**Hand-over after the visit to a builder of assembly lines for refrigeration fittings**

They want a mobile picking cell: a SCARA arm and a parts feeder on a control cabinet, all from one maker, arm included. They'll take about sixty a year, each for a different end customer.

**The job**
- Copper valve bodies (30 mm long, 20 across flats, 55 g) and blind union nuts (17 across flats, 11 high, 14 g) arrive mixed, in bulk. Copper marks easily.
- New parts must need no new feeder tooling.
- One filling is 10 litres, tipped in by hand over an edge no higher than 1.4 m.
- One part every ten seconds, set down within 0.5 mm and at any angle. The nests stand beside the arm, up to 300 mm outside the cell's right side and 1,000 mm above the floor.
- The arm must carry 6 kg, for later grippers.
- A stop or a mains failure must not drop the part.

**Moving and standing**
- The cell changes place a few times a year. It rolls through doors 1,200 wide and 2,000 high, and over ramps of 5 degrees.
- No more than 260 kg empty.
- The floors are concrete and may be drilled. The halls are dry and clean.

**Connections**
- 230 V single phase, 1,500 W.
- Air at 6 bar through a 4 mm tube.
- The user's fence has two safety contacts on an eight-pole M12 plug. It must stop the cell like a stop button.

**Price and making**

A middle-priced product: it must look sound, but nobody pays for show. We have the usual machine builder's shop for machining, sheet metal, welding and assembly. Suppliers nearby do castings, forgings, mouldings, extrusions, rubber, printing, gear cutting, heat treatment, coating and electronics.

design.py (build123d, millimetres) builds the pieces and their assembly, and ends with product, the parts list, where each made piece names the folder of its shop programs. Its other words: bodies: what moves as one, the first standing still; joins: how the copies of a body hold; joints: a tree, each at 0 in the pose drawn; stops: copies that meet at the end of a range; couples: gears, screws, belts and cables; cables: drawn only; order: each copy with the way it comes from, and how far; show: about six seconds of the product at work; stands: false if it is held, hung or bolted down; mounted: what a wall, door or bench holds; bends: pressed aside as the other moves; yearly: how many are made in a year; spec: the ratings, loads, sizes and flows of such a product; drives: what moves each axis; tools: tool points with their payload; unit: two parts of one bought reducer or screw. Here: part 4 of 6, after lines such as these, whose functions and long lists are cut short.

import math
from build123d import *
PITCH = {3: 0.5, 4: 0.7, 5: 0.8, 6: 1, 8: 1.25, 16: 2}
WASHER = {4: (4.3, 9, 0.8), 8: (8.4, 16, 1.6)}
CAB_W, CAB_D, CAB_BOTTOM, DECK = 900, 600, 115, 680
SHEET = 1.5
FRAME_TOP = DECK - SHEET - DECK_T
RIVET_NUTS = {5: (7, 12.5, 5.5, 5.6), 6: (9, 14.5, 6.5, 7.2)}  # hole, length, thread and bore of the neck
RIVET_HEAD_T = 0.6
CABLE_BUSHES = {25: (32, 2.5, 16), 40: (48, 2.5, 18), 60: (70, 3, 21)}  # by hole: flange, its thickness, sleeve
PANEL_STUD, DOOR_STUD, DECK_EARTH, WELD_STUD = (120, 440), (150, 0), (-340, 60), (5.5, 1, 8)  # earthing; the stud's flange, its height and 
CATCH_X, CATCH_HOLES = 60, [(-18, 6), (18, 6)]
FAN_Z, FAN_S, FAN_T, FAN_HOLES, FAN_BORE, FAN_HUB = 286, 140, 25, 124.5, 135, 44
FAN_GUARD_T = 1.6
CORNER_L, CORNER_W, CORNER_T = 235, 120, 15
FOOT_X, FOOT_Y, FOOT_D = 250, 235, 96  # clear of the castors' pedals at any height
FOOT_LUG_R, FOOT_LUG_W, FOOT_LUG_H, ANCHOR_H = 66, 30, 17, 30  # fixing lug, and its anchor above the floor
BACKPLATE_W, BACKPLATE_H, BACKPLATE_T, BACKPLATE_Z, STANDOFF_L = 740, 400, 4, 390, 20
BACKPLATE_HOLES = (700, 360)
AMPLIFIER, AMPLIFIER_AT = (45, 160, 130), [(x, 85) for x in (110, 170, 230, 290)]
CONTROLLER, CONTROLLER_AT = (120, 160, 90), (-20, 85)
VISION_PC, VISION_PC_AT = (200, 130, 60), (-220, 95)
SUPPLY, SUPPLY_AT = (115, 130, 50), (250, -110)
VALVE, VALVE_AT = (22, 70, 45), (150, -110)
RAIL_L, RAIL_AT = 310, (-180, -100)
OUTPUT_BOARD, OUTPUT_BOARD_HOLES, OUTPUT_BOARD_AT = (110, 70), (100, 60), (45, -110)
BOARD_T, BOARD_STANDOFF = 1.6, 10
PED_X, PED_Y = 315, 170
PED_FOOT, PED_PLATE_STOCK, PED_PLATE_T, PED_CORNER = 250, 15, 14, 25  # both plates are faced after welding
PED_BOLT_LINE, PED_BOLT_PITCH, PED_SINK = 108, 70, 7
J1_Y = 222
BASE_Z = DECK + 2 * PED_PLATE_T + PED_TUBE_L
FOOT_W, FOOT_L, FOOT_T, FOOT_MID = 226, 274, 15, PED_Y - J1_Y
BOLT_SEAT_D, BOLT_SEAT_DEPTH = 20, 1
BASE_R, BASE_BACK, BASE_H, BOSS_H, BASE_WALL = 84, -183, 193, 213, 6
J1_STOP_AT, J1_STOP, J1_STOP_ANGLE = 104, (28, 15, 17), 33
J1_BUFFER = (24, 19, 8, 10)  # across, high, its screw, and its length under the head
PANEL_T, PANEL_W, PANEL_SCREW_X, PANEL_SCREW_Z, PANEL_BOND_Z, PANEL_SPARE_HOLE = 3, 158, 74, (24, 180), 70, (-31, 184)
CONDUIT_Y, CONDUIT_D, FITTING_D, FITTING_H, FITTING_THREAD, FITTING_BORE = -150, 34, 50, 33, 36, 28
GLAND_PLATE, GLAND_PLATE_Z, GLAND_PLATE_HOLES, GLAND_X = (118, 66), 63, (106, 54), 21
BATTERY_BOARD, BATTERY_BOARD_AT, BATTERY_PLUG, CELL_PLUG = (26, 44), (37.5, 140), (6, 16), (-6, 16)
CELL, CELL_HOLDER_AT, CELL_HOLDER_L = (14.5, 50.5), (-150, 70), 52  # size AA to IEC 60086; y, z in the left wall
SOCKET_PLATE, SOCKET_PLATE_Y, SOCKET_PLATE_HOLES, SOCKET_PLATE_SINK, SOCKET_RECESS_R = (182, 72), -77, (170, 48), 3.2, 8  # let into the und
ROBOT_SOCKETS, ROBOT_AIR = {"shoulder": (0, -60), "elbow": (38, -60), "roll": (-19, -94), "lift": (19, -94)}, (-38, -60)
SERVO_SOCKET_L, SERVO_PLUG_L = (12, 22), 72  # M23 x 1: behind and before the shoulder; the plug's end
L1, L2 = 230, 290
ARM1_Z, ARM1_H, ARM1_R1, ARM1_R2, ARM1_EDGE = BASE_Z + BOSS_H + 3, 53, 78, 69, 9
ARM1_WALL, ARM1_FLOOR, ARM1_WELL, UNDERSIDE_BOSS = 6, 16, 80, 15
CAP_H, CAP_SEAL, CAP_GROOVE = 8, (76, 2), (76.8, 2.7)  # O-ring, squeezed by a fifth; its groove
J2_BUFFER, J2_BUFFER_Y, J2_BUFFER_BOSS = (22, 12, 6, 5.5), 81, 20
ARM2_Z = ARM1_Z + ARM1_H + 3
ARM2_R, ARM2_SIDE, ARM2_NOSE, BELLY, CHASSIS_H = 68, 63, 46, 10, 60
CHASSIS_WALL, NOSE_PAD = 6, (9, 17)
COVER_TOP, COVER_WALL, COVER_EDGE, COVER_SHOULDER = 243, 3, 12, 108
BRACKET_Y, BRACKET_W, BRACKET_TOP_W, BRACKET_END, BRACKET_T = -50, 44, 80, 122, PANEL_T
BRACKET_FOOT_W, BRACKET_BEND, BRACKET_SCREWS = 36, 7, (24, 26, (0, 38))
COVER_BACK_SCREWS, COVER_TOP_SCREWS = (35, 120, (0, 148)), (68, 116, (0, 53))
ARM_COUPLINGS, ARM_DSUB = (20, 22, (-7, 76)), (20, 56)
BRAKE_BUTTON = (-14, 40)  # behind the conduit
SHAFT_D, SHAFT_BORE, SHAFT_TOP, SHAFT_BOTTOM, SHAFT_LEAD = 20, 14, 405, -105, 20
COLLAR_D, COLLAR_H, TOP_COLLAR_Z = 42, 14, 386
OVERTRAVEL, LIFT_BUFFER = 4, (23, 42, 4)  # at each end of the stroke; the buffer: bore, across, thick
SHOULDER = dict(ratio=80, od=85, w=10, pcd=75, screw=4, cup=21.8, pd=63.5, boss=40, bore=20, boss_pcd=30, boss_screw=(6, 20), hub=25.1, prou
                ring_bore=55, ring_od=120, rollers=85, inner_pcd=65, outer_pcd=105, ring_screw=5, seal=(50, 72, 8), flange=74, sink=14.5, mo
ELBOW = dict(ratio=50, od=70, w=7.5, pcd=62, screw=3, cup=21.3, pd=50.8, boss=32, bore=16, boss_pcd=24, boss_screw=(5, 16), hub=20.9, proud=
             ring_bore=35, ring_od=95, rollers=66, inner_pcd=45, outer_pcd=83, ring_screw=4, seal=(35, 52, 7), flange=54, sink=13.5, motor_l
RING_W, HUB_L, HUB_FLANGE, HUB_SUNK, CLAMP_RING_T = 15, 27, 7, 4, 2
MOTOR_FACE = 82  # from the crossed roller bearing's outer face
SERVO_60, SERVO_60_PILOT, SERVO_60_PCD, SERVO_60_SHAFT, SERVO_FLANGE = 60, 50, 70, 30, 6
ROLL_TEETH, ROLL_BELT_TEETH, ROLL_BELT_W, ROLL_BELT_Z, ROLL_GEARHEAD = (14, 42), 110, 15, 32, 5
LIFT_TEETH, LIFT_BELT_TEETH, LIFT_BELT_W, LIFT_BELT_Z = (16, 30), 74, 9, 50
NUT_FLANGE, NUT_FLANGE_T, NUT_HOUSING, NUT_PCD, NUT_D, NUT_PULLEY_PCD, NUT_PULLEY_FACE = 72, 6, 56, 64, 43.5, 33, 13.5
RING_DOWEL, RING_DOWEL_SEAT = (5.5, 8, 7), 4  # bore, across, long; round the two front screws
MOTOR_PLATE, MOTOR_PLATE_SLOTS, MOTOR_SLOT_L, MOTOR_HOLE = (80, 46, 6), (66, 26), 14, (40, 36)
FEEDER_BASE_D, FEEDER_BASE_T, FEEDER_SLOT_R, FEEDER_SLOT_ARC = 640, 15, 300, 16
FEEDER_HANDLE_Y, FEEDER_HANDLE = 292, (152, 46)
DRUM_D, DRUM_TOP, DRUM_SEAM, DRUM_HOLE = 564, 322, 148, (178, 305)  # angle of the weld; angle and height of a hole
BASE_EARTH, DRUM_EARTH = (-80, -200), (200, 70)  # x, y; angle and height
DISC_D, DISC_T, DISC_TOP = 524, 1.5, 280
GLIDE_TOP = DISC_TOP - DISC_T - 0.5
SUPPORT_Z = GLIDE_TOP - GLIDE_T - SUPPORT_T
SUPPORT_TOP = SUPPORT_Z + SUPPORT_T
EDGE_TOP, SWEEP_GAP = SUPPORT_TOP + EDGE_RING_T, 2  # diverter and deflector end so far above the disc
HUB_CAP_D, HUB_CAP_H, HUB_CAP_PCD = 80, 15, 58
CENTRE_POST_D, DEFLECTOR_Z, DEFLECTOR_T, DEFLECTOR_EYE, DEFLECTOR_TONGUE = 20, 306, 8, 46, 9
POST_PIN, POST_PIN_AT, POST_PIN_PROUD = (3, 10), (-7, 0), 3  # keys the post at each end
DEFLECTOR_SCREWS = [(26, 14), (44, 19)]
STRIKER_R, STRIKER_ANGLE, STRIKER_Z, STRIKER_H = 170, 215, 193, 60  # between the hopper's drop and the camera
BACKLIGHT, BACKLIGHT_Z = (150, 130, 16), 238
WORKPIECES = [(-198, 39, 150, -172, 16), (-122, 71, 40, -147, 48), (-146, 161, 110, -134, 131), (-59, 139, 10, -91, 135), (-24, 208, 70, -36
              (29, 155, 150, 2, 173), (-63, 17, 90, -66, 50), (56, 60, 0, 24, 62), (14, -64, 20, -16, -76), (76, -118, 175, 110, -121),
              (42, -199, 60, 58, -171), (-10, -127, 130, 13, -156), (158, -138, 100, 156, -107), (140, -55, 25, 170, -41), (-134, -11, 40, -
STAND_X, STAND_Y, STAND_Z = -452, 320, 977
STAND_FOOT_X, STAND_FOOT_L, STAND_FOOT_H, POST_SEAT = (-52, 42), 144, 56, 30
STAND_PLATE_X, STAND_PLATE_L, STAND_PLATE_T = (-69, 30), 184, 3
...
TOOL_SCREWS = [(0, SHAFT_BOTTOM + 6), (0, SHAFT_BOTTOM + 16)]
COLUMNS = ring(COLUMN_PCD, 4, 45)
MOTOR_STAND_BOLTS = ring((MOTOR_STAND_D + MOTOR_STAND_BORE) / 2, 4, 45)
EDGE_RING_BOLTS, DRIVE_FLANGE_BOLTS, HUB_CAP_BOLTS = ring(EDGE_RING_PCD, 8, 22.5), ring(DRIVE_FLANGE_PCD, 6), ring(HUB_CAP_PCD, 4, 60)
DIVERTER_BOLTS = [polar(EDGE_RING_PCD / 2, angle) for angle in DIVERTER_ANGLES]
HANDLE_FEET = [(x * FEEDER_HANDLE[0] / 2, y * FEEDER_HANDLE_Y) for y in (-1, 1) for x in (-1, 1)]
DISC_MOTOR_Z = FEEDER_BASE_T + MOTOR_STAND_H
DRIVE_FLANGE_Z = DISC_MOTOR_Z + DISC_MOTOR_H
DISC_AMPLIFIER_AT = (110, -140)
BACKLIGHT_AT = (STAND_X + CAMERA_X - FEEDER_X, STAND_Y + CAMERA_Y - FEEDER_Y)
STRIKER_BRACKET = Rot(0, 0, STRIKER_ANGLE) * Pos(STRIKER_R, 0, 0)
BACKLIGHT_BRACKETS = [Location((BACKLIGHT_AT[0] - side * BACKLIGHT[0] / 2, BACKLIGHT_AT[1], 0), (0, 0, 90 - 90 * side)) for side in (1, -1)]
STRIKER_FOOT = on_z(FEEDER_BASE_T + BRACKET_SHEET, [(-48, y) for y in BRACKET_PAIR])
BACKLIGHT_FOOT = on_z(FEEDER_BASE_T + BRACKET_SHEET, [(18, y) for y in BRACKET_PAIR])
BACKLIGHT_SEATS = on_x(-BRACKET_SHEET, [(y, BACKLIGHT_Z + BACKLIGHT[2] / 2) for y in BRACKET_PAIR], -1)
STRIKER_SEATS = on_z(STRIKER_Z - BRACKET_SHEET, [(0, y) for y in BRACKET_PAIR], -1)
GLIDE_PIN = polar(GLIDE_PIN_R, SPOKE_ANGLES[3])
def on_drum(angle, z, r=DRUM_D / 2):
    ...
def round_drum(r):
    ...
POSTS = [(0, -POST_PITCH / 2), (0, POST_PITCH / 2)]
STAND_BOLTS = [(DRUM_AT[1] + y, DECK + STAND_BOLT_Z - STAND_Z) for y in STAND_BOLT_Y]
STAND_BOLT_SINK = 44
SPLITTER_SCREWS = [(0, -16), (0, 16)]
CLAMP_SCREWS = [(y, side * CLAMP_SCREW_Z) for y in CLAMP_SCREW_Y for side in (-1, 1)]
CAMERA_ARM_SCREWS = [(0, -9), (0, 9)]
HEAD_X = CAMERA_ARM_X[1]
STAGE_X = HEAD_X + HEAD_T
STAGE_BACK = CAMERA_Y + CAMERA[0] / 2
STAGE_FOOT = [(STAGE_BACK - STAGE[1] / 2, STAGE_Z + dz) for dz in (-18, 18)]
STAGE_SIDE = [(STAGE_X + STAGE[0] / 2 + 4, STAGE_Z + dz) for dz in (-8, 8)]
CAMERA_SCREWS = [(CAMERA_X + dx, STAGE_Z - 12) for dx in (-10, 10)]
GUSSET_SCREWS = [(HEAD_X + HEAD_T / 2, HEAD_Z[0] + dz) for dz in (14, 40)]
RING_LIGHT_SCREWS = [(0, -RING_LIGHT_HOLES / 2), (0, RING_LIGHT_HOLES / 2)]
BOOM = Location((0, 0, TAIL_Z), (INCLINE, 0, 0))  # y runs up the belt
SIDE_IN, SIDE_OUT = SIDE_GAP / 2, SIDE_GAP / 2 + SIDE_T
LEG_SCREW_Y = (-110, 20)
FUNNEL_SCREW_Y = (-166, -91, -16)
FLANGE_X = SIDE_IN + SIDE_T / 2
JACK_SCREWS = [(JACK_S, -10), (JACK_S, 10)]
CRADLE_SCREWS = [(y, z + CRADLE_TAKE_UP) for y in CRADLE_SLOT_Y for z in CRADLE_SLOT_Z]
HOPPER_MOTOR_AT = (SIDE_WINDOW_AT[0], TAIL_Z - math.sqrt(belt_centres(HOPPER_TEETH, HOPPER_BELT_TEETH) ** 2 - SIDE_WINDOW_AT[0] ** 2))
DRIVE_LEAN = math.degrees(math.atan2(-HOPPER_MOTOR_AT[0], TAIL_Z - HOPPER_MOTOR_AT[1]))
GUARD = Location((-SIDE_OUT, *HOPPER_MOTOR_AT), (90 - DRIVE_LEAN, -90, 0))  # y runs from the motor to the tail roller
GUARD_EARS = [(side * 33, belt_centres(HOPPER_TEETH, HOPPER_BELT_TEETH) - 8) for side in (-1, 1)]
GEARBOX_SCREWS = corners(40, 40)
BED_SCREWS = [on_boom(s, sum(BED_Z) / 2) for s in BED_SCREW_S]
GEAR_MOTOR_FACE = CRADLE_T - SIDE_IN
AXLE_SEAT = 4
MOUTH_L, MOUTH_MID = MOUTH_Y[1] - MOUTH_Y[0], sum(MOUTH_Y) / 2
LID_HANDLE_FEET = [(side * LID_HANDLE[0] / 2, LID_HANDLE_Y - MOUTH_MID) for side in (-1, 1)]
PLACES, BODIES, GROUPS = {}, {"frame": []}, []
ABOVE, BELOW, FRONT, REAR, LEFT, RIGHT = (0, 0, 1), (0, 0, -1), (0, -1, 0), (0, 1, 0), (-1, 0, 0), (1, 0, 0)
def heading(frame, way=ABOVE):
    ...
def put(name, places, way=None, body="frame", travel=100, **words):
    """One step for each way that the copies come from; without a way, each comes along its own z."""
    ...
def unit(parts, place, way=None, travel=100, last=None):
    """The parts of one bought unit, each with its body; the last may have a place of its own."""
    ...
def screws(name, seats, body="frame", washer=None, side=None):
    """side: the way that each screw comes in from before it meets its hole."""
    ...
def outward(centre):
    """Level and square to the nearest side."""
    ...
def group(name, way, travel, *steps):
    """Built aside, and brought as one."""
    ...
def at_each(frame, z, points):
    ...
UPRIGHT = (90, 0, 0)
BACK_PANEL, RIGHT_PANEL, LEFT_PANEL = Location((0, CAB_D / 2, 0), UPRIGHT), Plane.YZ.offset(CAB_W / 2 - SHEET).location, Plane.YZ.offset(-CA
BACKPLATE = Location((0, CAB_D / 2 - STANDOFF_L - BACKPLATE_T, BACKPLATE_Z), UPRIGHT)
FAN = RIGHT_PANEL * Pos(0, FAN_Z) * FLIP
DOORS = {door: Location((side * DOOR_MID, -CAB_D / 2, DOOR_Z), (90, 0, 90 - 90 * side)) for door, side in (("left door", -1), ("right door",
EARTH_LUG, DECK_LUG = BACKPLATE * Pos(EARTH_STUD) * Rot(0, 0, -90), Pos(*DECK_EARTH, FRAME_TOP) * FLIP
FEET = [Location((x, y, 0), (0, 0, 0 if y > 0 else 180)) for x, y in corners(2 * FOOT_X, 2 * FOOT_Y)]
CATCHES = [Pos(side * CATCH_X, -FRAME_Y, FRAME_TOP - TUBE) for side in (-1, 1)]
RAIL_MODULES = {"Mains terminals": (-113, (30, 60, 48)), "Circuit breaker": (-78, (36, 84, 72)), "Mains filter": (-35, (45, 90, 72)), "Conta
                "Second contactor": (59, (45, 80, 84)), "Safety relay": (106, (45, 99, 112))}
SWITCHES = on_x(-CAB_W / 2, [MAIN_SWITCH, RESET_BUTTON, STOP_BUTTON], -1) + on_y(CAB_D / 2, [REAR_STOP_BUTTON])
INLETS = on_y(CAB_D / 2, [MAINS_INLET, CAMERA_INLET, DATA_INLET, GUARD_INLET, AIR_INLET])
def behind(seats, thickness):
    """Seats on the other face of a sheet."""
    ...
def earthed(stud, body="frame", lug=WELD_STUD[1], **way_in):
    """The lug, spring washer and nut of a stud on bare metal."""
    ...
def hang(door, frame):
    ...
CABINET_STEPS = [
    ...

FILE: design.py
    group("control gear", FRONT, 700,
          put("Backplate", BACKPLATE),
          put("Standoff M3x10", at_each(BACKPLATE, -BACKPLATE_T, corners(*OUTPUT_BOARD_HOLES, OUTPUT_BOARD_AT)), REAR),
          put("Mounting rail", BACKPLATE * Pos(RAIL_AT)),
          screws("Button screw M4x8", at_each(BACKPLATE, 1, RAIL_SCREWS)),
          *[put(name, BACKPLATE * Pos(RAIL_AT) * Pos(x, 0), travel=200) for name, (x, _) in RAIL_MODULES.items()],
          put("Servo amplifier", at_each(BACKPLATE, 0, AMPLIFIER_AT), travel=200),
          *[put(name, BACKPLATE * Pos(at), travel=200) for name, at in (("Motion controller", CONTROLLER_AT), ("Vision PC", VISION_PC_AT), ("Power supply", SUPPLY_AT), ("Vacuum ejector", VALVE_AT))],
          screws("Cap screw M4x8", at_each(BACKPLATE, 2, GEAR_SCREWS)),
          put("Earth lug", EARTH_LUG),
          screws("Cap screw M4x8", at_each(EARTH_LUG, LUG_T, [(0, 0)]), washer="Spring washer M4"),
          put("Output board", BACKPLATE * Pos(*OUTPUT_BOARD_AT, BOARD_STANDOFF - BACKPLATE_T), travel=200),
          screws("Button screw M3x6", at_each(BACKPLATE, BOARD_STANDOFF - BACKPLATE_T + BOARD_T, corners(*OUTPUT_BOARD_HOLES, OUTPUT_BOARD_AT)))),
    screws("Cap screw M6x12", at_each(BACKPLATE, 0, corners(*BACKPLATE_HOLES))),
    unit({"Fan frame": "frame", "Fan rotor": "fan"}, FAN),
    screws("Button screw M4x35", at_each(RIGHT_PANEL, SHEET, corners(FAN_HOLES, FAN_HOLES, (0, FAN_Z)))),
    put("Fan guard", FAN * Pos(0, 0, FAN_T)),
    put("Nut M4", at_each(FAN, FAN_T + FAN_GUARD_T, corners(FAN_HOLES, FAN_HOLES))),
    put("Main switch", SWITCHES[0]),
    put("Reset button", SWITCHES[1]),
    put("Stop button", SWITCHES[2:]),
    put("Lock nut M22", behind(SWITCHES, SHEET)),
    put("Cabinet gland", INLETS[:3]),
    put("Guard socket", INLETS[3]),
    put("Lock nut M20", behind(INLETS[:4], SHEET)),
    put("Air coupling", INLETS[4]),
    put("Lock nut M12", behind(INLETS[4:], SHEET)),
    put("Door catch", CATCHES, BELOW),
    screws("Button screw M3x6", within(CATCHES, on_z(-3, CATCH_HOLES, -1))),
    group("deck", ABOVE, 100,
          put("Deck plate", Pos(0, 0, DECK - SHEET)),
          *[put(f"Cable bush {d}", on_z(FRAME_TOP, [(x, y)], -1)) for x, y, d in DECK_WAYS],
          put("Earth lug", DECK_LUG),
          screws("Cap screw M4x8", at_each(DECK_LUG, LUG_T, [(0, 0)]), washer="Spring washer M4")),
    screws("Sunk screw M6x30", on_z(DECK - SHEET, DECK_SCREWS)),
    put("Deck skin", Pos(0, 0, DECK - SHEET)),
    *[hang(door, frame) for door, frame in DOORS.items()],
]

ROBOT = Pos(PED_X, J1_Y, BASE_Z)
J1, INNER_ARM, OUTER_ARM = ROBOT * Pos(0, 0, BOSS_H) * FLIP, Pos(PED_X, J1_Y, ARM1_Z), Pos(PED_X, J1_Y + L1, ARM2_Z)
NOSE = OUTER_ARM * Pos(0, L2)
TO_NOSE = Rot(0, 0, 90)
SPLINE_NUT, SCREW_NUT = NOSE * Pos(0, 0, NOSE_PAD[0]) * TO_NOSE, NOSE * Pos(0, 0, PLATE_TOP) * TO_NOSE * FLIP
ROLL_MOTOR, LIFT_MOTOR = [OUTER_ARM * Pos(0, y, MOTOR_SEAT) for y in (ROLL_MOTOR_Y, LIFT_MOTOR_Y)]
ROLL_BELT, LIFT_BELT = [OUTER_ARM * Pos(0, y, z) * TO_NOSE for y, z in ((ROLL_MOTOR_Y, ROLL_BELT_Z), (LIFT_MOTOR_Y, LIFT_BELT_Z))]
BASE_FITTING, ARM_FITTING = ROBOT * Pos(0, CONDUIT_Y, BASE_H + PANEL_T), OUTER_ARM * Pos(0, 0, BRACKET_TOP)
GLAND_SEAT, BATTERY_SEAT = within(ROBOT, on_y(PANEL_Y, [(0, GLAND_PLATE_Z)], -1) + on_y(PANEL_Y + BOARD_STANDOFF, [BATTERY_BOARD_AT]))
BASE_GLANDS = at_each(GLAND_SEAT, PANEL_T, [(-GLAND_X, 0), (GLAND_X, 0)])
BASE_AIR, ARM_AIR = within(ROBOT, on_y(PANEL_Y, BASE_COUPLINGS, -1)), at_each(OUTER_ARM, BRACKET_TOP, corners(*ARM_COUPLINGS))
SOCKET_SEAT = ROBOT * Pos(0, 0, SOCKET_PLATE_SINK - PANEL_T)
SERVO_SOCKETS, AIR_SOCKET = within(SOCKET_SEAT, on_z(0, ROBOT_SOCKETS.values(), -1)), within(SOCKET_SEAT, on_z(0, [ROBOT_AIR], -1))
CELL_HOLDER, BRAKE_RELEASE = ROBOT * CELL_SEAT, OUTER_ARM * Pos(*BRAKE_BUTTON, BRACKET_TOP)
COLLARS = [NOSE * Pos(0, 0, z) for z in (TOOL_TOP, TOP_COLLAR_Z)]
PULLEY_HUB, SET_SCREW_L = 8, 5


def gearing(name, j, frame, case, output):
    """From the seal to the motor; the gear case is there already."""
    m, out, rotor = j["screw"], tuple(heading(frame, BELOW)), f"{name.lower()} rotor"
    return sum([
        put(f"{name} seal", frame, out, case),
        unit({f"{name} outer ring": case, f"{name} inner ring": output}, frame, out),
        put(f"{name} hub", frame, out, output),
        put(f"{name} flexspline", frame, body=output),
        put(f"{name} clamp ring", frame, body=output),
        screws("Cap screw M{}x{}".format(*j["boss_screw"]), at_each(frame, cup_floor(j) + CLAMP_RING_T, boss_bolts(j)), output),
        put(f"{name} circular spline", frame, body=case),
        put(f"{name} wave generator", frame, body=rotor),
        put(f"{name} motor flange", frame, body=case),
        screws(f"Cap screw M{m}x30", at_each(frame, MOTOR_FACE - j["sink"], spline_bolts(j)), case),
        unit({f"{name} motor": case, f"{name} rotor": rotor}, frame * Pos(0, 0, MOTOR_FACE)),
        screws("Cap screw M4x12", at_each(frame, MOTOR_FACE + SERVO_FLANGE, SERVO_60_BOLTS), case),
        screws(f"Cap screw M{j['end_screw']}x12", within(frame, on_z(spline_seat(j), [(0, 0)], -1)), rotor)], [])


def buffered(name, size, seat, length, body):
    return put(name, seat, body=body) + screws(f"Cap screw M{size[2]}x{length}", [seat * Pos(0, 0, size[3])], body)


def outer_ring_seats(j, frame):
    return within(frame, on_z(j["ring_screw"] + 0.4, outer_bolts(j), -1))


def pulley_on_flat(name, place, width, bore, body):
    seat = on_x(bore / 2 - 0.5 + SET_SCREW_L, [(0, pulley_face(width) + PULLEY_HUB / 2)])
    return put(name, place, tuple(heading(place, BELOW)), body) + screws(f"Set screw M4x{SET_SCREW_L}", within(place, seat), body)


def belt_motor(name, motor, belt, width, bore):
    plate, rotor = motor * Pos(0, 0, -MOTOR_PLATE[2]), f"{name.lower()} rotor"
    return group(f"{name.lower()} drive", ABOVE, 200,
                 put("Motor plate", plate, body="outer arm"),
                 unit({f"{name} motor": "outer arm", f"{name} rotor": rotor}, motor, last=motor * TO_NOSE),
                 screws("Cap screw M4x12", at_each(motor, SERVO_FLANGE, SERVO_40_BOLTS), "outer arm", "Spring washer M4"),
                 pulley_on_flat(f"{name} motor pulley", belt, width, bore, rotor)) + screws("Cap screw M4x16", at_each(motor, 0, corners(*MOTOR_PLATE_SLOTS)), "outer arm", "Washer M4")


def bolted_pulley(name, nut, width, body):
    return put(name, nut * Pos(0, 0, NUT_PULLEY_FACE + pulley_face(width)), body=body) + screws("Cap screw M3x16", at_each(nut, NUT_PULLEY_FACE + 8, NUT_PULLEY_BOLTS), body)


def panel_fittings(fitting, couplings, dsub, body):
    return sum([
        put("Conduit fitting", fitting, body=body),
        put("Lock nut M36", behind([fitting], PANEL_T), body=body, travel=12),
        *[put(name, seats, body=body) for name, seats in couplings.items()],
        put("Lock nut M12", behind(sum(couplings.values(), []), PANEL_T), body=body, travel=25),
        put("D-sub socket", dsub, body=body),
        put("Jack post", at_each(dsub, 1, DSUB_SCREWS), body=body, travel=12)], [])


OUTER_ARM_STEPS = [
    put("Chassis", OUTER_ARM, body="outer arm"),
    gearing("Elbow", ELBOW, OUTER_ARM, "outer arm", "inner arm"),
    screws("Cap screw M4x20", outer_ring_seats(ELBOW, OUTER_ARM), "outer arm"),
    buffered("Elbow buffer", J2_BUFFER, OUTER_ARM * Pos(0, J2_BUFFER_Y, BELLY) * FLIP, 16, "outer arm"),
    unit({"Spline nut bearing": "outer arm", "Spline nut": "spline nut"}, SPLINE_NUT, BELOW),
    put("Nose cone", NOSE, BELOW, "outer arm"),
    put("Lift buffer", NOSE * Pos(0, 0, NOSE_WEB - LIFT_BUFFER[2]), BELOW, "outer arm"),
    screws("Cap screw M4x25", at_each(NOSE, NOSE_PAD[1], NUT_BOLTS), "outer arm"),
    bolted_pulley("Spline nut pulley", SPLINE_NUT, ROLL_BELT_W, "spline nut"),
    put("Roll belt", ROLL_BELT, body="outer arm", in_place="wound"),  # endless: looped slack over the pulley's flange
    put("Ring dowel", at_each(OUTER_ARM, CHASSIS_H - RING_DOWEL_SEAT, DOWELLED_BOSSES), body="outer arm"),
    group("drive plate", ABOVE, 200,
          put("Drive plate", OUTER_ARM * Pos(0, 0, CHASSIS_H), body="outer arm"),
          group("screw nut", ABOVE, 200,
                unit({"Screw nut bearing": "outer arm", "Screw nut": "screw nut"}, SCREW_NUT),
                bolted_pulley("Screw nut pulley", SCREW_NUT, LIFT_BELT_W, "screw nut")),
          put("Stop sleeve", NOSE, body="outer arm"),
          put("Lift buffer", NOSE * Pos(0, 0, SLEEVE_WEB), body="outer arm"),
          screws("Cap screw M4x20", at_each(NOSE, PLATE_TOP + NUT_FLANGE_T + 6, NUT_BOLTS), "outer arm"),
          put("Lift belt", LIFT_BELT, body="outer arm", in_place="wound"),  # endless: looped on from below
          belt_motor("Lift", LIFT_MOTOR, LIFT_BELT, LIFT_BELT_W, 8)),
    screws("Cap screw M5x20", at_each(OUTER_ARM, PLATE_TOP, REAR_BOSSES), "outer arm"),
    screws("Cap screw M5x25", at_each(OUTER_ARM, PLATE_TOP, DOWELLED_BOSSES), "outer arm"),
    belt_motor("Roll", ROLL_MOTOR, ROLL_BELT, ROLL_BELT_W, 10),
    put("Tool shaft", NOSE, body="shaft", travel=400),
    put("Collar", COLLARS[0], BELOW, "shaft"),
    put("Collar", COLLARS[1], ABOVE, "shaft"),
    screws("Cap screw M4x12", within(COLLARS, [COLLAR_SCREW]), "shaft"),
    group("tool", BELOW, 100,
          put("Tool holder", NOSE, body="shaft"),
          put("Tube fitting", NOSE * Pos(0, 0, SHAFT_BOTTOM), body="shaft")),
    screws("Set screw M5x10", within(NOSE, on_y(1 - SHAFT_D / 2 - 10, TOOL_SCREWS, -1)), "shaft"),
    put("Suction cup", NOSE * Pos(0, 0, TOOL_END), BELOW, "shaft"),
    group("harness bracket", FRONT, 300,
          put("Harness bracket", OUTER_ARM, body="outer arm"),
          put("Clinch nut", within(OUTER_ARM, on_y(BRACKET_Y - BRACKET_T, CLINCH_NUTS, -1)), body="outer arm"),
          panel_fittings(ARM_FITTING, {"Air coupling": ARM_AIR, "Brake button": [BRAKE_RELEASE]}, OUTER_ARM * ARM_DSUB_SEAT, "outer arm")),
    screws("Button screw M4x8", within(OUTER_ARM, on_y(BRACKET_Y - BRACKET_T, corners(*BRACKET_SCREWS), -1)), "outer arm"),
    put("Arm cover", OUTER_ARM, body="outer arm", travel=400),
    screws("Button screw M3x6", within(OUTER_ARM, COVER_BACK_SEATS + on_z(COVER_TOP, corners(*COVER_TOP_SCREWS))), "outer arm"),
]

ROBOT_STEPS = [
    group("pedestal", ABOVE, 100,
          put("Pedestal foot", PEDESTAL),
          put("Pedestal column", PEDESTAL * Pos(0, 0, PED_PLATE_T)),
          put("Pedestal head", ROBOT),
          put("Dowel 8x24", at_each(ROBOT, -12, ROBOT_DOWELS))),
    screws("Cap screw M8x20", at_each(PEDESTAL, PED_PLATE_T - PED_SINK, PED_BOLTS), side=outward(PEDESTAL)),
    group("base", ABOVE, 100,
          put("Base", ROBOT),
          group("socket plate", BELOW, 100,
                put("Socket plate", SOCKET_SEAT),
                put("Servo socket", SERVO_SOCKETS),
                put("Lock nut M25", behind(SERVO_SOCKETS, PANEL_T)),
                put("Air coupling", AIR_SOCKET),
                put("Lock nut M12", behind(AIR_SOCKET, PANEL_T))),
          screws("Sunk screw M4x10", within(SOCKET_SEAT, on_z(0, SOCKET_PLATE_SCREWS, -1))),
          put("Cell holder", CELL_HOLDER),
          put("Lock nut M22", behind([CELL_HOLDER], BASE_WALL), travel=50),
          put("Backup cell", CELL_HOLDER * Pos(0, 0, 2 - CELL_HOLDER_L)),
          put("Cell cap", CELL_HOLDER)),
    screws("Cap screw M8x30", at_each(ROBOT, FOOT_T - BOLT_SEAT_DEPTH, ROBOT_BOLTS), washer="Washer M8"),
    *[put("Servo plug", seat, path=[[0, 0, -110], [-x, -15, 0], [0, -200, 0]]) for seat, (x, _) in zip(SERVO_SOCKETS, ROBOT_SOCKETS.values())],
    group("shoulder drive", ABOVE, 200,
          put("Shoulder gear case", J1),
          gearing("Shoulder", SHOULDER, J1, "frame", "inner arm")),
    screws("Cap screw M5x25", outer_ring_seats(SHOULDER, J1)),
    group("connector panel", FRONT, 100,
          put("Connector panel", ROBOT),
          put("Standoff M3x10", within(ROBOT, on_y(PANEL_Y, BATTERY_STANDOFFS)), FRONT),
          panel_fittings(BASE_FITTING, {"Black coupling 4": BASE_AIR[::2], "Black coupling 6": BASE_AIR[1::2]}, ROBOT * BASE_DSUB, "frame"),
          put("Battery board", BATTERY_SEAT),
          screws("Button screw M3x6", within(ROBOT, on_y(PANEL_Y + BOARD_STANDOFF + BOARD_T, BATTERY_STANDOFFS))),
          put("Gland plate", GLAND_SEAT),
          screws("Button screw M3x6", at_each(GLAND_SEAT, PANEL_T, corners(*GLAND_PLATE_HOLES))),
          put("Base gland", BASE_GLANDS),
          put("Lock nut M25", behind(BASE_GLANDS, PANEL_T))),
    screws("Button screw M4x8", within(ROBOT, on_y(PANEL_Y, PANEL_SCREWS, -1))),
    group("arm", ABOVE, 100,
          *OUTER_ARM_STEPS,
          put("Inner arm", INNER_ARM, BELOW, "inner arm"),
          screws("Cap screw M4x30", within(INNER_ARM * Pos(0, L1), on_z(ELBOW_PAD, inner_bolts(ELBOW), -1)), "inner arm"),
          put("Arm underside", INNER_ARM, BELOW, "inner arm"),
          screws("Button screw M4x8", within(INNER_ARM, on_z(-SHEET, UNDERSIDE_SCREWS, -1)), "inner arm"),
          buffered("Shoulder buffer", J1_BUFFER, INNER_ARM * Pos(0, J1_STOP_AT, -SHEET) * FLIP, 25, "inner arm")),
    screws("Cap screw M5x30", at_each(INNER_ARM, ARM1_FLOOR, inner_bolts(SHOULDER)), "inner arm"),
    group("arm cap", ABOVE, 100,
          put("Arm cap", INNER_ARM * Pos(0, 0, ARM1_H), body="inner arm"),
          put("Cap seal", INNER_ARM * Pos(0, 0, ARM1_H - CAP_H / 2), BELOW, "inner arm")),
]

STAND = Pos(STAND_X, STAND_Y, STAND_Z)
STRIKER, CROSS_BLOCK = FEEDER * STRIKER_BRACKET, STAND * Pos(0, 0, CROSS_Z)
BASE_LUG, DRUM_STUD = FEEDER * Location((*BASE_EARTH, FEEDER_BASE_T), (0, 0, 40)), FEEDER * on_drum(*DRUM_EARTH)
DRUM_LUG = behind([DRUM_STUD], SHEET)[0] * Rot(0, 0, 180)
RING_PLATE, CAMERA_AT = [STAND * Pos(CAMERA_X, CAMERA_Y, z) for z in (HEAD_Z[0], CAMERA_Z)]

FEEDER_STEPS = [
    group("feeder frame", ABOVE, 100,
          put("Feeder base", FEEDER),
          put("Column", at_each(FEEDER, FEEDER_BASE_T, COLUMNS)),
          put("Motor stand", FEEDER * Pos(0, 0, FEEDER_BASE_T)),
          group("centre post", ABOVE, 300,
                put("Centre post", FEEDER * Pos(0, 0, FEEDER_BASE_T)),
                put("Dowel 3x10", FEEDER * Pos(*POST_PIN_AT, FEEDER_BASE_T - POST_PIN_PROUD), BELOW),
                put("Dowel 3x10", FEEDER * Pos(*POST_PIN_AT, DEFLECTOR_Z + POST_PIN_PROUD - POST_PIN[1]))),
          screws("Sunk screw M8x30", within(FEEDER, on_z(0, [*COLUMNS, *MOTOR_STAND_BOLTS, (0, 0)], -1))),
          put("Feeder handle", at_each(FEEDER, FEEDER_BASE_T, [(0, -FEEDER_HANDLE_Y), (0, FEEDER_HANDLE_Y)])),
          screws("Sunk screw M6x25", within(FEEDER, on_z(0, HANDLE_FEET, -1)))),
    screws("Cap screw M8x30", at_each(FEEDER, FEEDER_BASE_T, FEEDER_BOLTS), washer="Thick washer M8"),
    unit({"Disc motor": "frame", "Disc rotor": "disc"}, FEEDER * Pos(0, 0, DISC_MOTOR_Z), travel=250),
    screws("Cap screw M8x25", at_each(FEEDER, DISC_MOTOR_Z + 12, MOTOR_STAND_BOLTS)),
    put("Drive flange", FEEDER * Pos(0, 0, DRIVE_FLANGE_Z), body="disc"),
    screws("Cap screw M6x20", at_each(FEEDER, DRIVE_FLANGE_Z + 12, DRIVE_FLANGE_BOLTS), "disc"),
    put("Servo amplifier", FEEDER * Pos(*DISC_AMPLIFIER_AT, FEEDER_BASE_T), travel=300),
    screws("Cap screw M4x8", at_each(FEEDER, FEEDER_BASE_T + 2, ears(AMPLIFIER, DISC_AMPLIFIER_AT))),
    put("Earth lug", BASE_LUG),
    screws("Cap screw M4x8", at_each(BASE_LUG, LUG_T, [(0, 0)]), washer="Spring washer M4"),
    group("striker", ABOVE, 300,
          put("Striker bracket", STRIKER),
          unit({"Striker coil": "frame", "Striker plunger": "striker"}, STRIKER * Pos(0, 0, STRIKER_Z)),
          screws("Cap screw M4x10", within(STRIKER, STRIKER_SEATS))),
    put("Backlight bracket", within(FEEDER, BACKLIGHT_BRACKETS), travel=300),
    screws("Cap screw M5x12", within(STRIKER, STRIKER_FOOT) + within(within(FEEDER, BACKLIGHT_BRACKETS), BACKLIGHT_FOOT)),
    put("Backlight", FEEDER * Pos(*BACKLIGHT_AT, BACKLIGHT_Z)),
    screws("Cap screw M4x10", within(within(FEEDER, BACKLIGHT_BRACKETS), BACKLIGHT_SEATS)),
    put("Support ring", FEEDER),
    screws("Sunk screw M8x30", at_each(FEEDER, SUPPORT_TOP, COLUMNS)),
    screws("Cap screw M3x6", at_each(FEEDER, SUPPORT_TOP, [GLIDE_PIN])),
    put("Edge ring", FEEDER),
    screws("Cap screw M5x25", within(FEEDER, on_z(SUPPORT_Z, EDGE_RING_BOLTS, -1)), side=outward(FEEDER)),
    put("Drum", FEEDER, travel=350),
    screws("Button screw M4x10", [*within(FEEDER, round_drum(DRUM_D / 2)), DRUM_STUD]),
    earthed(DRUM_LUG, lug=0, path=[[50 * v for v in heading(DRUM_LUG)], [0, 0, DRUM_TOP]]),
    put("Glide plate", FEEDER * Pos(0, 0, GLIDE_TOP)),
    put("Disc", FEEDER * Pos(0, 0, DISC_TOP - DISC_T), body="disc"),
    put("Hub cap", FEEDER * Pos(0, 0, DISC_TOP), body="disc"),
    screws("Sunk screw M5x30", at_each(FEEDER, DISC_TOP + HUB_CAP_H, HUB_CAP_BOLTS), "disc"),
    group("deflector", ABOVE, 100,
          put("Deflector blade", FEEDER * Pos(0, 0, DEFLECTOR_Z)),
          put("Deflector arm", FEEDER * Pos(0, 0, DEFLECTOR_Z)),
          screws("Red screw M4x16", at_each(FEEDER, DEFLECTOR_Z + DEFLECTOR_T, DEFLECTOR_SCREWS))),
    screws("Button screw M6x16", at_each(FEEDER, DEFLECTOR_Z + DEFLECTOR_T / 2, [(0, 0)])),

    put("Diverter", FEEDER * Pos(0, 0, EDGE_TOP)),
    screws("Cap screw M4x25", at_each(FEEDER, EDGE_TOP + 16, DIVERTER_BOLTS)),
    put("Stand foot", STAND, LEFT),
    screws("Cap screw M8x60", within(STAND, on_x(STAND_FOOT_X[0] + STAND_BOLT_SINK, STAND_BOLTS, -1))),
    put("Stand plate", STAND),
    put("Splitter box", STAND * Pos(0, 0, STAND_PLATE_T)),
    screws("Cap screw M4x20", at_each(STAND, STAND_PLATE_T + 8.5, SPLITTER_SCREWS)),
    put("Camera post", at_each(STAND, -POST_SEAT, POSTS)),
    screws("Cap screw M8x30", within(STAND, on_z(10 - STAND_FOOT_H, POSTS, -1)), side=outward(FEEDER)),
    put("Cross block", CROSS_BLOCK, travel=150),
    screws("Cap screw M5x30", within(CROSS_BLOCK, on_x(CROSS_W / 2 - 8, CLAMP_SCREWS)), side=lambda seat: ABOVE),
    screws("Button screw M8x16", at_each(STAND, POST_L - POST_SEAT, POSTS), washer="Large washer M8"),
    group("camera head", RIGHT, 200,
          put("Head plate", STAND),
          put("Camera arm", within(CROSS_BLOCK, on_x(HEAD_X, [(CAMERA_Y, 0)])), LEFT),
          screws("Sunk screw M6x30", within(CROSS_BLOCK * Pos(0, CAMERA_Y), on_x(STAGE_X, CAMERA_ARM_SCREWS))),
          put("Focus stage", STAND, RIGHT),
          screws("Cap screw M4x16", within(STAND, on_x(HEAD_X + 5, STAGE_FOOT, -1))),
          put("Camera plate", STAND, REAR),
          screws("Cap screw M4x16", within(STAND, on_y(STAGE_BACK + CAMERA_PLATE_T, STAGE_SIDE))),
          put("Camera", CAMERA_AT, FRONT),
          screws("Cap screw M3x16", within(STAND, on_y(STAGE_BACK + CAMERA_PLATE_T, CAMERA_SCREWS))),
          put("Lens", CAMERA_AT, BELOW),
          group("ring bracket", BELOW, 100,
                put("Ring plate", RING_PLATE),
                put("Gusset", [STAND * Location((HEAD_X, CAMERA_Y + y, HEAD_Z[0]), UPRIGHT) for y in (-HEAD_W / 2, HEAD_W / 2 + RING_PLATE_T)], ABOVE),
                put("Ring light", RING_PLATE * Pos(0, 0, -RING_PLATE_T), BELOW),
                screws("Button screw M4x10", at_each(RING_PLATE, 0, RING_LIGHT_SCREWS), washer="Washer M4")),
          screws("Button screw M4x10", [STAND * seat for side in (-1, 1) for seat in on_y(CAMERA_Y + side * (HEAD_W / 2 + RING_PLATE_T), GUSSET_SCREWS, side)])),
    screws("Set screw M8x25", within(CROSS_BLOCK, on_y(CAMERA_Y + CAMERA_ARM_D / 2 + 25, [(-12, 0), (12, 0)]))),
]

CONVEYOR = HOPPER * BOOM
HOPPER_BELT = HOPPER * Plane((HOPPER_BELT_X, *HOPPER_MOTOR_AT), (0, *polar(1, 90 - DRIVE_LEAN)), RIGHT).location
TAIL_PULLEY = HOPPER_BELT * Pos(belt_centres(HOPPER_TEETH, HOPPER_BELT_TEETH), 0)
GEAR_MOTOR, TAIL_ROLLER = HOPPER_BELT * Pos(0, 0, GEAR_MOTOR_FACE - HOPPER_BELT_X), TAIL_PULLEY * Pos(0, 0, -HOPPER_BELT_X)
HEAD_ROLLER = CONVEYOR * Location((0, ROLLER_PITCH, 0), (0, 90, 0))
MOUTH = HOPPER * Pos(0, MOUTH_MID, MOUTH_Z)


def both_sides(frame, x, points):
    return [frame * seat for side in (-1, 1) for seat in on_x(side * x, points, side)]


TAKE_UPS, JACKS = both_sides(CONVEYOR, SIDE_OUT, [(ROLLER_PITCH, 0)]), both_sides(CONVEYOR, SIDE_OUT, [(JACK_S, 0)])
SPACERS = both_sides(CONVEYOR, ROLLER_L / 2, [(ROLLER_PITCH, 0)])


def take_up_screws(plate):
    return screws("Cap screw M6x20", at_each(plate, TAKE_UP_T, [(0, 0)])) + screws("Cap screw M8x30", at_each(plate, TAKE_UP_T, [(0, -TAKE_UP_SCREW)]), washer="Washer M8")


HOPPER_STEPS = [
    group("hopper", ABOVE, 100,
          put("Left side plate", HOPPER),
          put("Front plate", HOPPER, RIGHT),
          put("Well liner", HOPPER * Pos(-SIDE_IN, 0), RIGHT),
          put("Belt bed", CONVEYOR, RIGHT),
          group("tail roller", RIGHT, 100,
                put("Tail roller", TAIL_ROLLER, body="tail roller"),
                *[unit({"Bearing outer ring": "frame", "Bearing inner ring": "tail roller"}, seat) for seat in both_sides(HOPPER, SIDE_IN, [(0, TAIL_Z)])]),
          group("hopper drive", RIGHT, 100,
                put("Motor cradle", HOPPER),
                unit({"Hopper motor": "frame", "Hopper motor shaft": "hopper shaft"}, HOPPER * on_x(GEAR_MOTOR_FACE, [HOPPER_MOTOR_AT])[0], REAR, 120, last=GEAR_MOTOR),
                screws("Sunk screw M4x12", within(HOPPER * Pos(0, *HOPPER_MOTOR_AT), on_x(-SIDE_IN, GEARBOX_SCREWS, -1)))),
          group("head roller", RIGHT, 100,
                put("Head roller", HEAD_ROLLER, body="head roller"),
                *[unit({"Bearing outer ring": "head roller", "Bearing inner ring": "frame"}, seat) for seat in both_sides(CONVEYOR, ROLLER_L / 2 - BALL_BEARING[2], [(ROLLER_PITCH, 0)])],
                put("Head axle", HEAD_ROLLER * Pos(0, 0, -SIDE_OUT - AXLE_SEAT), travel=200),
                put("Axle spacer", SPACERS[0])),
          put("Take-up plate", TAKE_UPS[0]),
          take_up_screws(TAKE_UPS[0]),
          put("Conveyor belt", CONVEYOR, in_place="wound"),  # endless: slid on slack from the open side
          put("Well liner", HOPPER * Pos(THROAT_W / 2, 0), RIGHT),
          put("Right side plate", HOPPER, RIGHT),
          screws("Cap screw M5x25", both_sides(HOPPER, SIDE_OUT - 5.5, [(SIDE_FRONT + SIDE_T / 2, z) for z in FRONT_SCREW_Z])),
          screws("Cap screw M5x30", both_sides(HOPPER, SIDE_OUT - 5.5, BED_SCREWS)),
          screws("Cap screw M6x25", both_sides(HOPPER, SIDE_OUT - 7, CRADLE_SCREWS)),
          put("Nut M6", behind(both_sides(HOPPER, SIDE_IN, CRADLE_SCREWS), CRADLE_T), travel=10),
          put("Hopper foot", HOPPER, BELOW),
          screws("Sunk screw M8x30", within(HOPPER, on_z(0, [(side * FLANGE_X, y) for side in (-1, 1) for y in LEG_SCREW_Y], -1))),
          pulley_on_flat("Hopper pulley", HOPPER_BELT, 15, 12, "hopper shaft"),
          pulley_on_flat("Hopper pulley", TAIL_PULLEY, 15, 12, "tail roller"),
          put("Hopper belt", HOPPER_BELT, in_place="wound"),  # endless: looped on with the cradle raised
          put("Belt guard", HOPPER * GUARD),
          screws("Button screw M4x10", at_each(HOPPER * GUARD, 3, GUARD_EARS)),
          put("Axle spacer", SPACERS[1]),
          put("Red take-up plate", TAKE_UPS[1]),
          take_up_screws(TAKE_UPS[1]),
          put("Jack block", JACKS),
          screws("Cap screw M4x20", at_each(JACKS, TAKE_UP_T - 4.5, [(n, 0) for _, n in JACK_SCREWS])),
          put("Nut M6", within(JACKS, on_y(-JACK_BLOCK[0] / 2, [(0, TAKE_UP_T / 2)], -1))),
          screws(f"Hex bolt M6x{JACK_BOLT_L}", within(TAKE_UPS, on_y(-TAKE_UP_L - JACK_BOLT_L, [(0, TAKE_UP_T / 2)], -1))),
          put("Left guide", CONVEYOR),
          put("Right guide", CONVEYOR),
          screws("Button screw M4x8", at_each(CONVEYOR, BOOM_W / 2 + SHEET, [(side * FLANGE_X, s) for side in (-1, 1) for s in GUIDE_SCREW_S]))),
    screws("Cap screw M6x16", at_each(HOPPER, HOPPER_FOOT_T - 6.5, HOPPER_FOOT_BOLTS), side=outward(HOPPER * Pos(0, HOPPER_BOLTS[1][1]))),
    group("funnel", ABOVE, 250,
          put("Funnel front", HOPPER),
          put("Funnel left", HOPPER, LEFT),
          put("Funnel right", HOPPER, RIGHT),
          put("Funnel back", HOPPER, REAR),
          put("Funnel rim", MOUTH),
          put("Lid corner", [MOUTH * Location((i * (MOUTH_W / 2 + RIM_W), j * (MOUTH_L / 2 + RIM_W), RIM_T), (0, 0, 90 * k)) for k, (i, j) in enumerate(((1, 1), (-1, 1), (-1, -1), (1, -1)))])),
    screws("Button screw M4x8", at_each(HOPPER, SIDE_TOP + SHEET, [(side * FLANGE_X, y) for side in (-1, 1) for y in FUNNEL_SCREW_Y])),
    group("lid", ABOVE, 100,
          put("Lid", MOUTH * Pos(0, 0, RIM_T), body="lid"),
          put("Lid handle", MOUTH * Pos(0, LID_HANDLE_FEET[0][1], RIM_T + LID_T), body="lid"),
          screws("Button screw M6x16", within(MOUTH, on_z(RIM_T, LID_HANDLE_FEET, -1)), "lid", "Large washer M6")),
]

# Swung at full speed with 6 kg, the arm pulls with 500 N m against 230 from the cell's weight. So each foot is bolted to the floor, and takes 0.6 kN of lift
ANCHOR_STEPS = [
    put("Floor anchor", at_each(FEET, 0, [(0, -FOOT_LUG_R)]), travel=25),
    put("Washer M8", at_each(FEET, FOOT_LUG_H, [(0, -FOOT_LUG_R)]), travel=20),
    put("Nut M8", at_each(FEET, FOOT_LUG_H + WASHER[8][2], [(0, -FOOT_LUG_R)]), travel=20),
]

OVER_THE_RIM = [[0, 0, 60], [0, 650, 0]]
WORKPIECE_STEPS = [
    *[put("Valve body", FEEDER * Location((x, y, DISC_TOP), (0, 0, angle)), body=f"workpiece {k}", path=OVER_THE_RIM) for k, (x, y, angle, _, _) in enumerate(WORKPIECES, 1)],
    *[put("Union nut", FEEDER * Pos(*part[3:], DISC_TOP), body=f"workpiece {k}", path=OVER_THE_RIM) for k, part in enumerate(WORKPIECES, len(WORKPIECES) + 1)],
]

# ---------------------------------------------------------------- parts list

GREY, BEIGE, WHITE, BRIGHT, BLACK = "#c4c4c6 paint", "#d2d0be paint", "#f4f4f4 paint", "chrome", "#1c1c1c paint"
ALU, STEEL, SHEET_STEEL, STAINLESS, CAST_ALU, ACETAL = "aluminium 6061-T6", "mild steel S235", "steel DC01", "stainless steel 304", "aluminium A356", "acetal (POM)"
BENDING_ALU, BAR_STEEL = "aluminium 5052-H32", "steel C45"

MADE = {
    (STEEL, GREY): ["Upright", "Long rail", "Cross rail"],
    (STEEL, "#6e7074 paint"): ["Corner plate"],
    (SHEET_STEEL, GREY): ["Floor panel", "Front panel", "Back panel", "Right panel", "Left panel"],
    (SHEET_STEEL, BEIGE): ["Door"],
    ("galvanised steel DX51D", "zinc steel"): ["Backplate"],
    ("FR4", "green plastic"): ["Output board", "Battery board"],
    (STEEL, BRIGHT): ["Pedestal foot", "Pedestal column", "Pedestal head"],
    (CAST_ALU, WHITE): ["Base", "Inner arm", "Chassis"],
    (BAR_STEEL, "blackened steel"): ["Shoulder hub", "Elbow hub", "Shoulder clamp ring", "Elbow clamp ring"],
    (BAR_STEEL, BRIGHT): ["Camera post", "Camera arm", "Centre post", "Head axle"],
    (ALU, WHITE): ["Arm cap", "Nose cone"],
    (BENDING_ALU, WHITE): ["Arm underside"],
    (BENDING_ALU, "aluminium"): ["Backlight bracket"],
    (BENDING_ALU, BLACK): ["Stand plate"],
    ("ABS", "#f4f4f4 plastic"): ["Arm cover"],
    ("PA12", "grey plastic"): ["Belt guard"],
    (ALU, "aluminium"): ["Deck plate", "Shoulder gear case", "Shoulder motor flange", "Elbow motor flange", "Drive plate", "Motor plate", "Stop sleeve", "Tool holder", "Feeder base", "Column",
                         "Motor stand", "Drive flange", "Support ring", "Head plate", "Camera plate", "Hopper foot", "Left side plate", "Right side plate", "Front plate", "Belt bed",
                         "Tail roller", "Head roller", "Axle spacer", "Jack block", "Well liner"],
    (ALU, GREY): ["Take-up plate"],
    (ALU, "#8b8f96 paint"): ["Hub cap"],
    (ALU, BLACK): ["Stand foot", "Cross block", "Deflector arm"],
    (STAINLESS, "stainless steel"): ["Deck skin", "Connector panel", "Gland plate", "Harness bracket", "Drum", "Ring plate", "Gusset", "Striker bracket", "Motor cradle", "Left guide", "Right guide",
                                     "Socket plate"],
    (STAINLESS, "#eeeeee paint"): ["Funnel front", "Funnel left", "Funnel right", "Funnel back", "Funnel rim", "Lid corner"],
    (ACETAL, "#e2d9c0 plastic"): ["Disc"],
    ("PET", "white plastic"): ["Glide plate"],
    (ACETAL, "#7c828c plastic"): ["Edge ring"],
    (ACETAL, "black plastic"): ["Diverter", "Deflector blade"],
    ("acrylic", "#2c1710 plastic"): ["Lid"],
}
STANDARDS = {"Cap screw": ("ISO4762", cap_screw), "Button screw": ("ISO7380", button_screw), "Sunk screw": ("ISO10642", sunk_screw), "Red screw": ("ISO10642", sunk_screw),
             "Set screw": ("ISO4026", set_screw), "Hex bolt": ("ISO4017", hex_bolt), "Nut": ("ISO4032", hex_nut)}
LOCK_NUTS = {12: (1, 15, 4), 20: (1.5, 24, 4), 22: (1.5, 27, 5), 25: (1.5, 30, 4), 36: (1.5, 46, 6)}  # pitch, across flats, height


def fastener(name):
    kind, size = name.rsplit(" M", 1)
    return STANDARDS[kind][1](*map(int, size.split("x")))


def bought(name, material, finish, grams, *tapped_holes, **words):
    return {"bought": name, "material": material, "finish": finish, "grams": grams, **({"threads": sum(tapped_holes, [])} if tapped_holes else {}), **words}


def stem(d, length, pitch, z=0):
    return threads([Pos(0, 0, z)], d, length, pitch, male=True)


def joint_parts(name, j, size, torque, static, watts, grams):
    reducer = f"strain wave reducer, cup set of size {size} with keyed hub and retaining disc, ratio {j['ratio']}, rated {torque} N m"
    bearing = f"bolted crossed roller bearing {j['ring_bore']} x {j['ring_od']} x {RING_W}, static {static} kN"
    motor = f"AC servo motor 230 V {watts} W, 60 flange, 3000 rpm (6000 at most), {watts / 314:.2f} N m (3 times at peak), keyed shaft {j['shaft']} x {SERVO_60_SHAFT} with seal, absolute encoder with 3.6 V backup"
    return {
        f"{name} circular spline": bought(reducer, "steel", "blackened steel", grams[0]),
        f"{name} flexspline": bought(reducer, "steel", "steel", grams[1]),
        f"{name} wave generator": bought(reducer, "steel", "steel", grams[2]),
        f"{name} outer ring": bought(bearing, "bearing steel 100Cr6", "steel", grams[3]),
        f"{name} inner ring": bought(bearing, "bearing steel 100Cr6", "steel", grams[4], threads(on_z(0, inner_bolts(j), -1), j["ring_screw"], RING_W)),
        f"{name} seal": bought("radial lip seal {} x {} x {}, NBR".format(*j["seal"]), "rubber NBR", "black rubber", grams[5]),
        f"{name} motor": bought(motor, "steel", BLACK, grams[6]),
        f"{name} rotor": bought(motor, "steel", "steel", grams[7], threads(on_z(-SERVO_60_SHAFT, [(0, 0)], -1), j["end_screw"], 11)),
    }


def belt(teeth, width, grams):
    return bought(f"timing belt HTD 5M, {teeth} teeth, {width} wide", "rubber", "black rubber", grams, flexible=True)


def pulley(teeth, width, bore, grams):
    hub = [threads(on_x(bore / 2 + 5, [(0, pulley_face(width) + PULLEY_HUB / 2)]), 4, 5)] if bore < 24 else []
    return bought(f"timing pulley HTD 5M, {teeth} teeth, for {width} wide, bore {bore}", "aluminium", "aluminium", grams, *hub)


CASTOR, FOOT, HINGE = "swivel castor 100 high with foot brake on wheel and swivel, solid nylon wheel 75 x 25, plate 77 x 67, 100 kg", "swivel levelling foot M16 with fixing lug, rubber pad 96", "surface hinge 75 x 76, 180 degrees"
FAN_UNIT, SCREW_SPLINE = "fan 140 x 140 x 25, 24 V 4 W", "ball screw spline 2020 with two rotary nuts, hollow shaft 20, lead 20"
ROLL_SERVO = f"AC servo motor 230 V 100 W with 24 V spring brake and planetary gearbox {ROLL_GEARHEAD} to 1, 40 flange, 3000 rpm (6000 at most), 0.32 N m (3 times at peak), absolute encoder with 3.6 V backup"
LIFT_SERVO = "AC servo motor 230 V 100 W with 24 V spring brake, 40 flange, 3000 rpm (6000 at most), 0.32 N m (3 times at peak), absolute encoder with 3.6 V backup"
DISC_SERVO = "direct drive servo motor 230 V 200 W, hollow, 20 N m (60 at peak), with bearing and encoder"
SOLENOID, GEAR_MOTOR_UNIT, CONVEYOR_BELT = "push solenoid 24 V 30 W, 10 mm, 50 N, with return spring", "worm gear motor 24 V 25 W, 30 rpm, 3 N m", "cleated conveyor belt, rubber, 104 wide, endless"
CONTACTOR, AA_HOLDER = "contactor 230 V 18 A with mirror contact, IP20, coil 24 V 5 W", "panel holder for one AA cell, with screw cap"
NUT_THREADS = threads(on_z(NUT_PULLEY_FACE, NUT_PULLEY_BOLTS), 3, 10)

PIECES = {name: {"folder": name.lower().replace(" ", "_").replace("-", "_"), "material": material, "finish": finish} for (material, finish), names in MADE.items() for name in names}
PIECES["Red take-up plate"] = {**PIECES["Take-up plate"], "finish": "#e01010 paint"}
PIECES |= {name: {"bought": f"{STANDARDS[kind][0]} M{size}"} for name in PLACES for kind, _, size in [name.rpartition(" M")] if kind in STANDARDS}
PIECES["Disc"]["flexible"] = True
PIECES["Corner plate"]["threads"] = threads(on_z(CORNER_T / 2, [(FOOT_X - CORNER_AT[0], FOOT_Y - CORNER_AT[1])]), 16, CORNER_T)
PIECES["Red screw M4x16"]["finish"] = "#c01010 paint"
PIECES |= {f"Lock nut M{m}": bought(f"lock nut M{m} x {pitch}", "brass", "nickel", round(0.0035 * flats * flats * h), threads([Pos(0, 0, h)], m, h, pitch)) for m, (pitch, flats, h) in LOCK_NUTS.items()}
PIECES |= joint_parts("Shoulder", SHOULDER, 25, 63, 29.5, 400, (210, 84, 126, 631, 369, 36, 850, 350))
PIECES |= joint_parts("Elbow", ELBOW, 20, 25, 22.3, 200, (130, 56, 84, 371, 249, 18, 580, 240))
PIECES |= {
    "Washer M4": {"bought": "ISO7089 M4"},
    "Washer M8": {"bought": "ISO7089 M8"},
    "Large washer M6": bought("large or penny washer ISO7093 M6, 18 x 1.6", "steel", "zinc steel", 2.8),
    "Large washer M8": bought("large or penny washer ISO7093 M8, 24 x 2", "steel", "zinc steel", 6.2),
    "Thick washer M8": bought("heavy washer DIN 7349 M8, 8.4 x 21 x 4", "steel", "zinc steel", 9.1),
    "Spring washer M4": bought("spring lock washer M4, DIN 127 B, 4.1 x 7.6 x 0.9", "spring steel", "zinc steel", 0.2),
    "Earth lug": bought("crimp ring terminal M4, 1.5-2.5 mm2", "copper", "tin", 0.7),
    "Earth stud": bought("weld stud M4 x 8, ISO 13918 PT, steel 4.8, copper plated", STEEL, "copper", 0.7, stem(4, 6, PITCH[4], WELD_STUD[2])),
    **{f"Rivet nut M{m}": bought(f"blind rivet nut M{m}, reduced head, sheet 0.5-3, steel", "steel", "zinc steel", grams, threads([Pos(0, 0, RIVET_HEAD_T - length + thread)], m, thread))
       for (m, (_, length, thread, _)), grams in zip(RIVET_NUTS.items(), (1.6, 3.4))},
    **{f"Cable bush {d}": bought(f"membrane cable entry grommet {d}, flange {CABLE_BUSHES[d][0]}, IP65", "TPE", "black rubber", grams) for d, grams in zip(CABLE_BUSHES, (3.5, 8.5, 19))},
    "Cap seal": {"bought": "ORING {}x{}".format(*CAP_SEAL)},
    "Tube fitting": bought("push-in pneumatic fitting M5, 4 mm tube, straight, 10 bar", "brass", "nickel", 7.7, stem(5, 4, PITCH[5])),
    "Standoff M6x20": {"bought": "STANDOFF M6x20"},
    "Standoff M3x10": {"bought": "STANDOFF M3x10"},
    "Clinch nut": {"bought": "CLINCH M3"},
    "Dowel 8x24": {"bought": "ISO2338 8x24"},
    "Dowel 3x10": {"bought": "ISO2338 3x10"},
    "Ring dowel": bought("ground locating sleeve 8 h6 x 5.5 x 7", "steel", "steel", 1.5),
    "Shoulder buffer": bought("stop roller 24 x 19 for an M8 screw, polyurethane on a steel core", "rubber", "black rubber", 22),
    "Elbow buffer": bought("stop roller 22 x 12 for an M6 screw, polyurethane on a steel core", "rubber", "black rubber", 11),
    "Lift buffer": bought("damping washer 23 x 42 x 4, polyurethane 90 Shore A", "rubber", "black rubber", 4.7),
    "Floor anchor": bought("anchor stud M8 with drop-in sleeve for concrete, 3 kN", "steel", "zinc steel", 12, stem(8, ANCHOR_H, PITCH[8], ANCHOR_H)),
    "Bearing outer ring": {"bought": "BEARING 6001"},
    "Bearing inner ring": {"bought": "BEARING 6001"},
    "Castor plate": bought(CASTOR, "steel", "zinc steel", 153),
    "Castor fork": bought(CASTOR, "steel", "zinc steel", 260),
    "Castor wheel": bought(CASTOR, "PA6", "#3a3a3c plastic", 87),
    "Foot stud": bought(FOOT, "steel", "zinc steel", 570, stem(16, 98, 2, 135)),
    "Foot pad": bought(FOOT, "rubber", "black rubber", 70),
    "Hinge leaf": bought(HINGE, "zinc", WHITE, 110),
    "Hinge flap": bought(HINGE, "zinc", WHITE, 100),
    "Door pull": bought("snap-in recessed pull 64 x 114", "ABS", "white plastic", 25),
    "Door catch": bought("magnetic catch 40 N", "PA6", "white plastic", 18),
    "Fan frame": bought(FAN_UNIT, "PBT-GF30", "black plastic", 116),
    "Fan rotor": bought(FAN_UNIT, "PBT-GF30", "black plastic", 80),
    "Fan guard": bought("finger guard for a 140 fan", "steel", "nickel", 50),
    "Stop button": bought("emergency stop button 22 mm, two break contacts 24 V 6 A", "PA6", "red plastic", 80, stem(22, 14, 1.5)),
    "Reset button": bought("push button 22 mm, one make contact 24 V 6 A", "PA6", "blue plastic", 45, stem(22, 14, 1.5)),
    "Brake button": bought("flush push button 12 mm, two make contacts 24 V 2 A", STAINLESS, "stainless steel", 9, stem(12, 12, 1)),
    "Guard socket": bought("panel socket M12, 8 poles, 24 V 2 A, M20 x 1.5", "brass", "nickel", 35, stem(20, 10, 1.5)),
    "Servo socket": bought("hybrid servo panel socket M23, 630 V 15 A with brake and data pairs, M25 x 1.5", "zinc", "nickel", 60, stem(25, SERVO_SOCKET_L[0], 1.5), stem(23, 12, 1, SERVO_SOCKET_L[1])),
    "Servo plug": bought("hybrid servo cable plug M23, 630 V 15 A with brake and data pairs", "zinc", "nickel", 110, threads([Pos(0, 0, SERVO_SOCKET_L[1])], 23, 12, 1)),
    "Cell holder": bought(AA_HOLDER, "PA6", "black plastic", 14, stem(22, 14, 1.5), threads([Pos(0, 0, 3)], 18, 6, 1)),
    "Cell cap": bought(AA_HOLDER, "PA6", "black plastic", 4, stem(18, 5.5, 1, 3)),
    "Backup cell": bought("primary cell ER14505, size AA, 3.6 V 2600 mAh", "steel", "violet plastic", 18),
    "Main switch": bought("main switch 22 mm, two poles 230 V 20 A", "PA6", "red plastic", 90, stem(22, 14, 1.5)),
    "Cabinet gland": bought("cable gland M20 x 1.5", "PA6", "black plastic", 12, stem(20, 10, 1.5)),
    "Base gland": bought("cable gland M25 x 1.5 with blanking plug", "brass", "#26262a paint", 60, stem(25, 10, 1.5)),
    "Air coupling": bought("push-in bulkhead union 4 mm, M12 x 1", "brass", "nickel", 20, stem(12, 16, 1)),
    "Black coupling 4": bought("push-in bulkhead union 4 mm, M12 x 1", "PBT-GF30", "black plastic", 9, stem(12, 16, 1)),
    "Black coupling 6": bought("push-in bulkhead reducer 6 to 4 mm, M12 x 1", "PBT-GF30", "black plastic", 12, stem(12, 16, 1)),
    "Conduit fitting": bought("swivel conduit fitting 34 mm with cable grip, M36 x 1.5", "aluminium", BRIGHT, 75, stem(FITTING_THREAD, 10, 1.5)),
    "D-sub socket": bought("D-sub socket DA-15", "steel", "nickel", 10),
    "Jack post": bought("D-sub jack post, M3 x 6 and 4-40 UNC", "brass", "nickel", 1, stem(3, 6, PITCH[3])),
    "Mounting rail": bought("top hat rail 35 x 7.5", "steel", "zinc steel", 103),
    "Mains terminals": bought("rail terminal blocks, live, neutral and earth, 32 A, IP20", "PA6", "grey plastic", 70),
    "Circuit breaker": bought("circuit breaker, two poles 230 V C16 A, IP20", "PA6", "white plastic", 230),
    "Mains filter": bought("mains filter 230 V 16 A, IP20", "steel", "zinc steel", 300),
    "Contactor": bought(CONTACTOR, "PA6", "grey plastic", 480),
    "Second contactor": bought(CONTACTOR, "PA6", "grey plastic", 480),
    "Safety relay": bought("safety relay, two channels, monitored reset, instant and 0.5 s delayed contacts, 24 V 4 W", "PA6", "yellow plastic", 330),
    "Servo amplifier": bought("servo amplifier 230 V 400 W, 2.8 A (9 A at peak), EtherCAT, safe torque off, dynamic braking, brake output, IP20", "PC-ABS", "#38383a plastic", 800),
    "Motion controller": bought("robot motion controller, EtherCAT, 24 V 15 W", "aluminium", "#38383a paint", 900),
    "Vision PC": bought("fanless industrial PC with camera and light ports, 24 V 40 W", "aluminium", "#38383a paint", 1600),
    "Power supply": bought("enclosed power supply 230 V to 24 V 240 W, IP20", "aluminium", "aluminium", 700),
    "Vacuum ejector": bought("vacuum ejector with normally open supply valve, blow-off valve and vacuum switch, 24 V 3 W", "PBT-GF30", "white plastic", 150),
    "Tool shaft": bought(SCREW_SPLINE, "bearing steel 100Cr6", BRIGHT, 630),
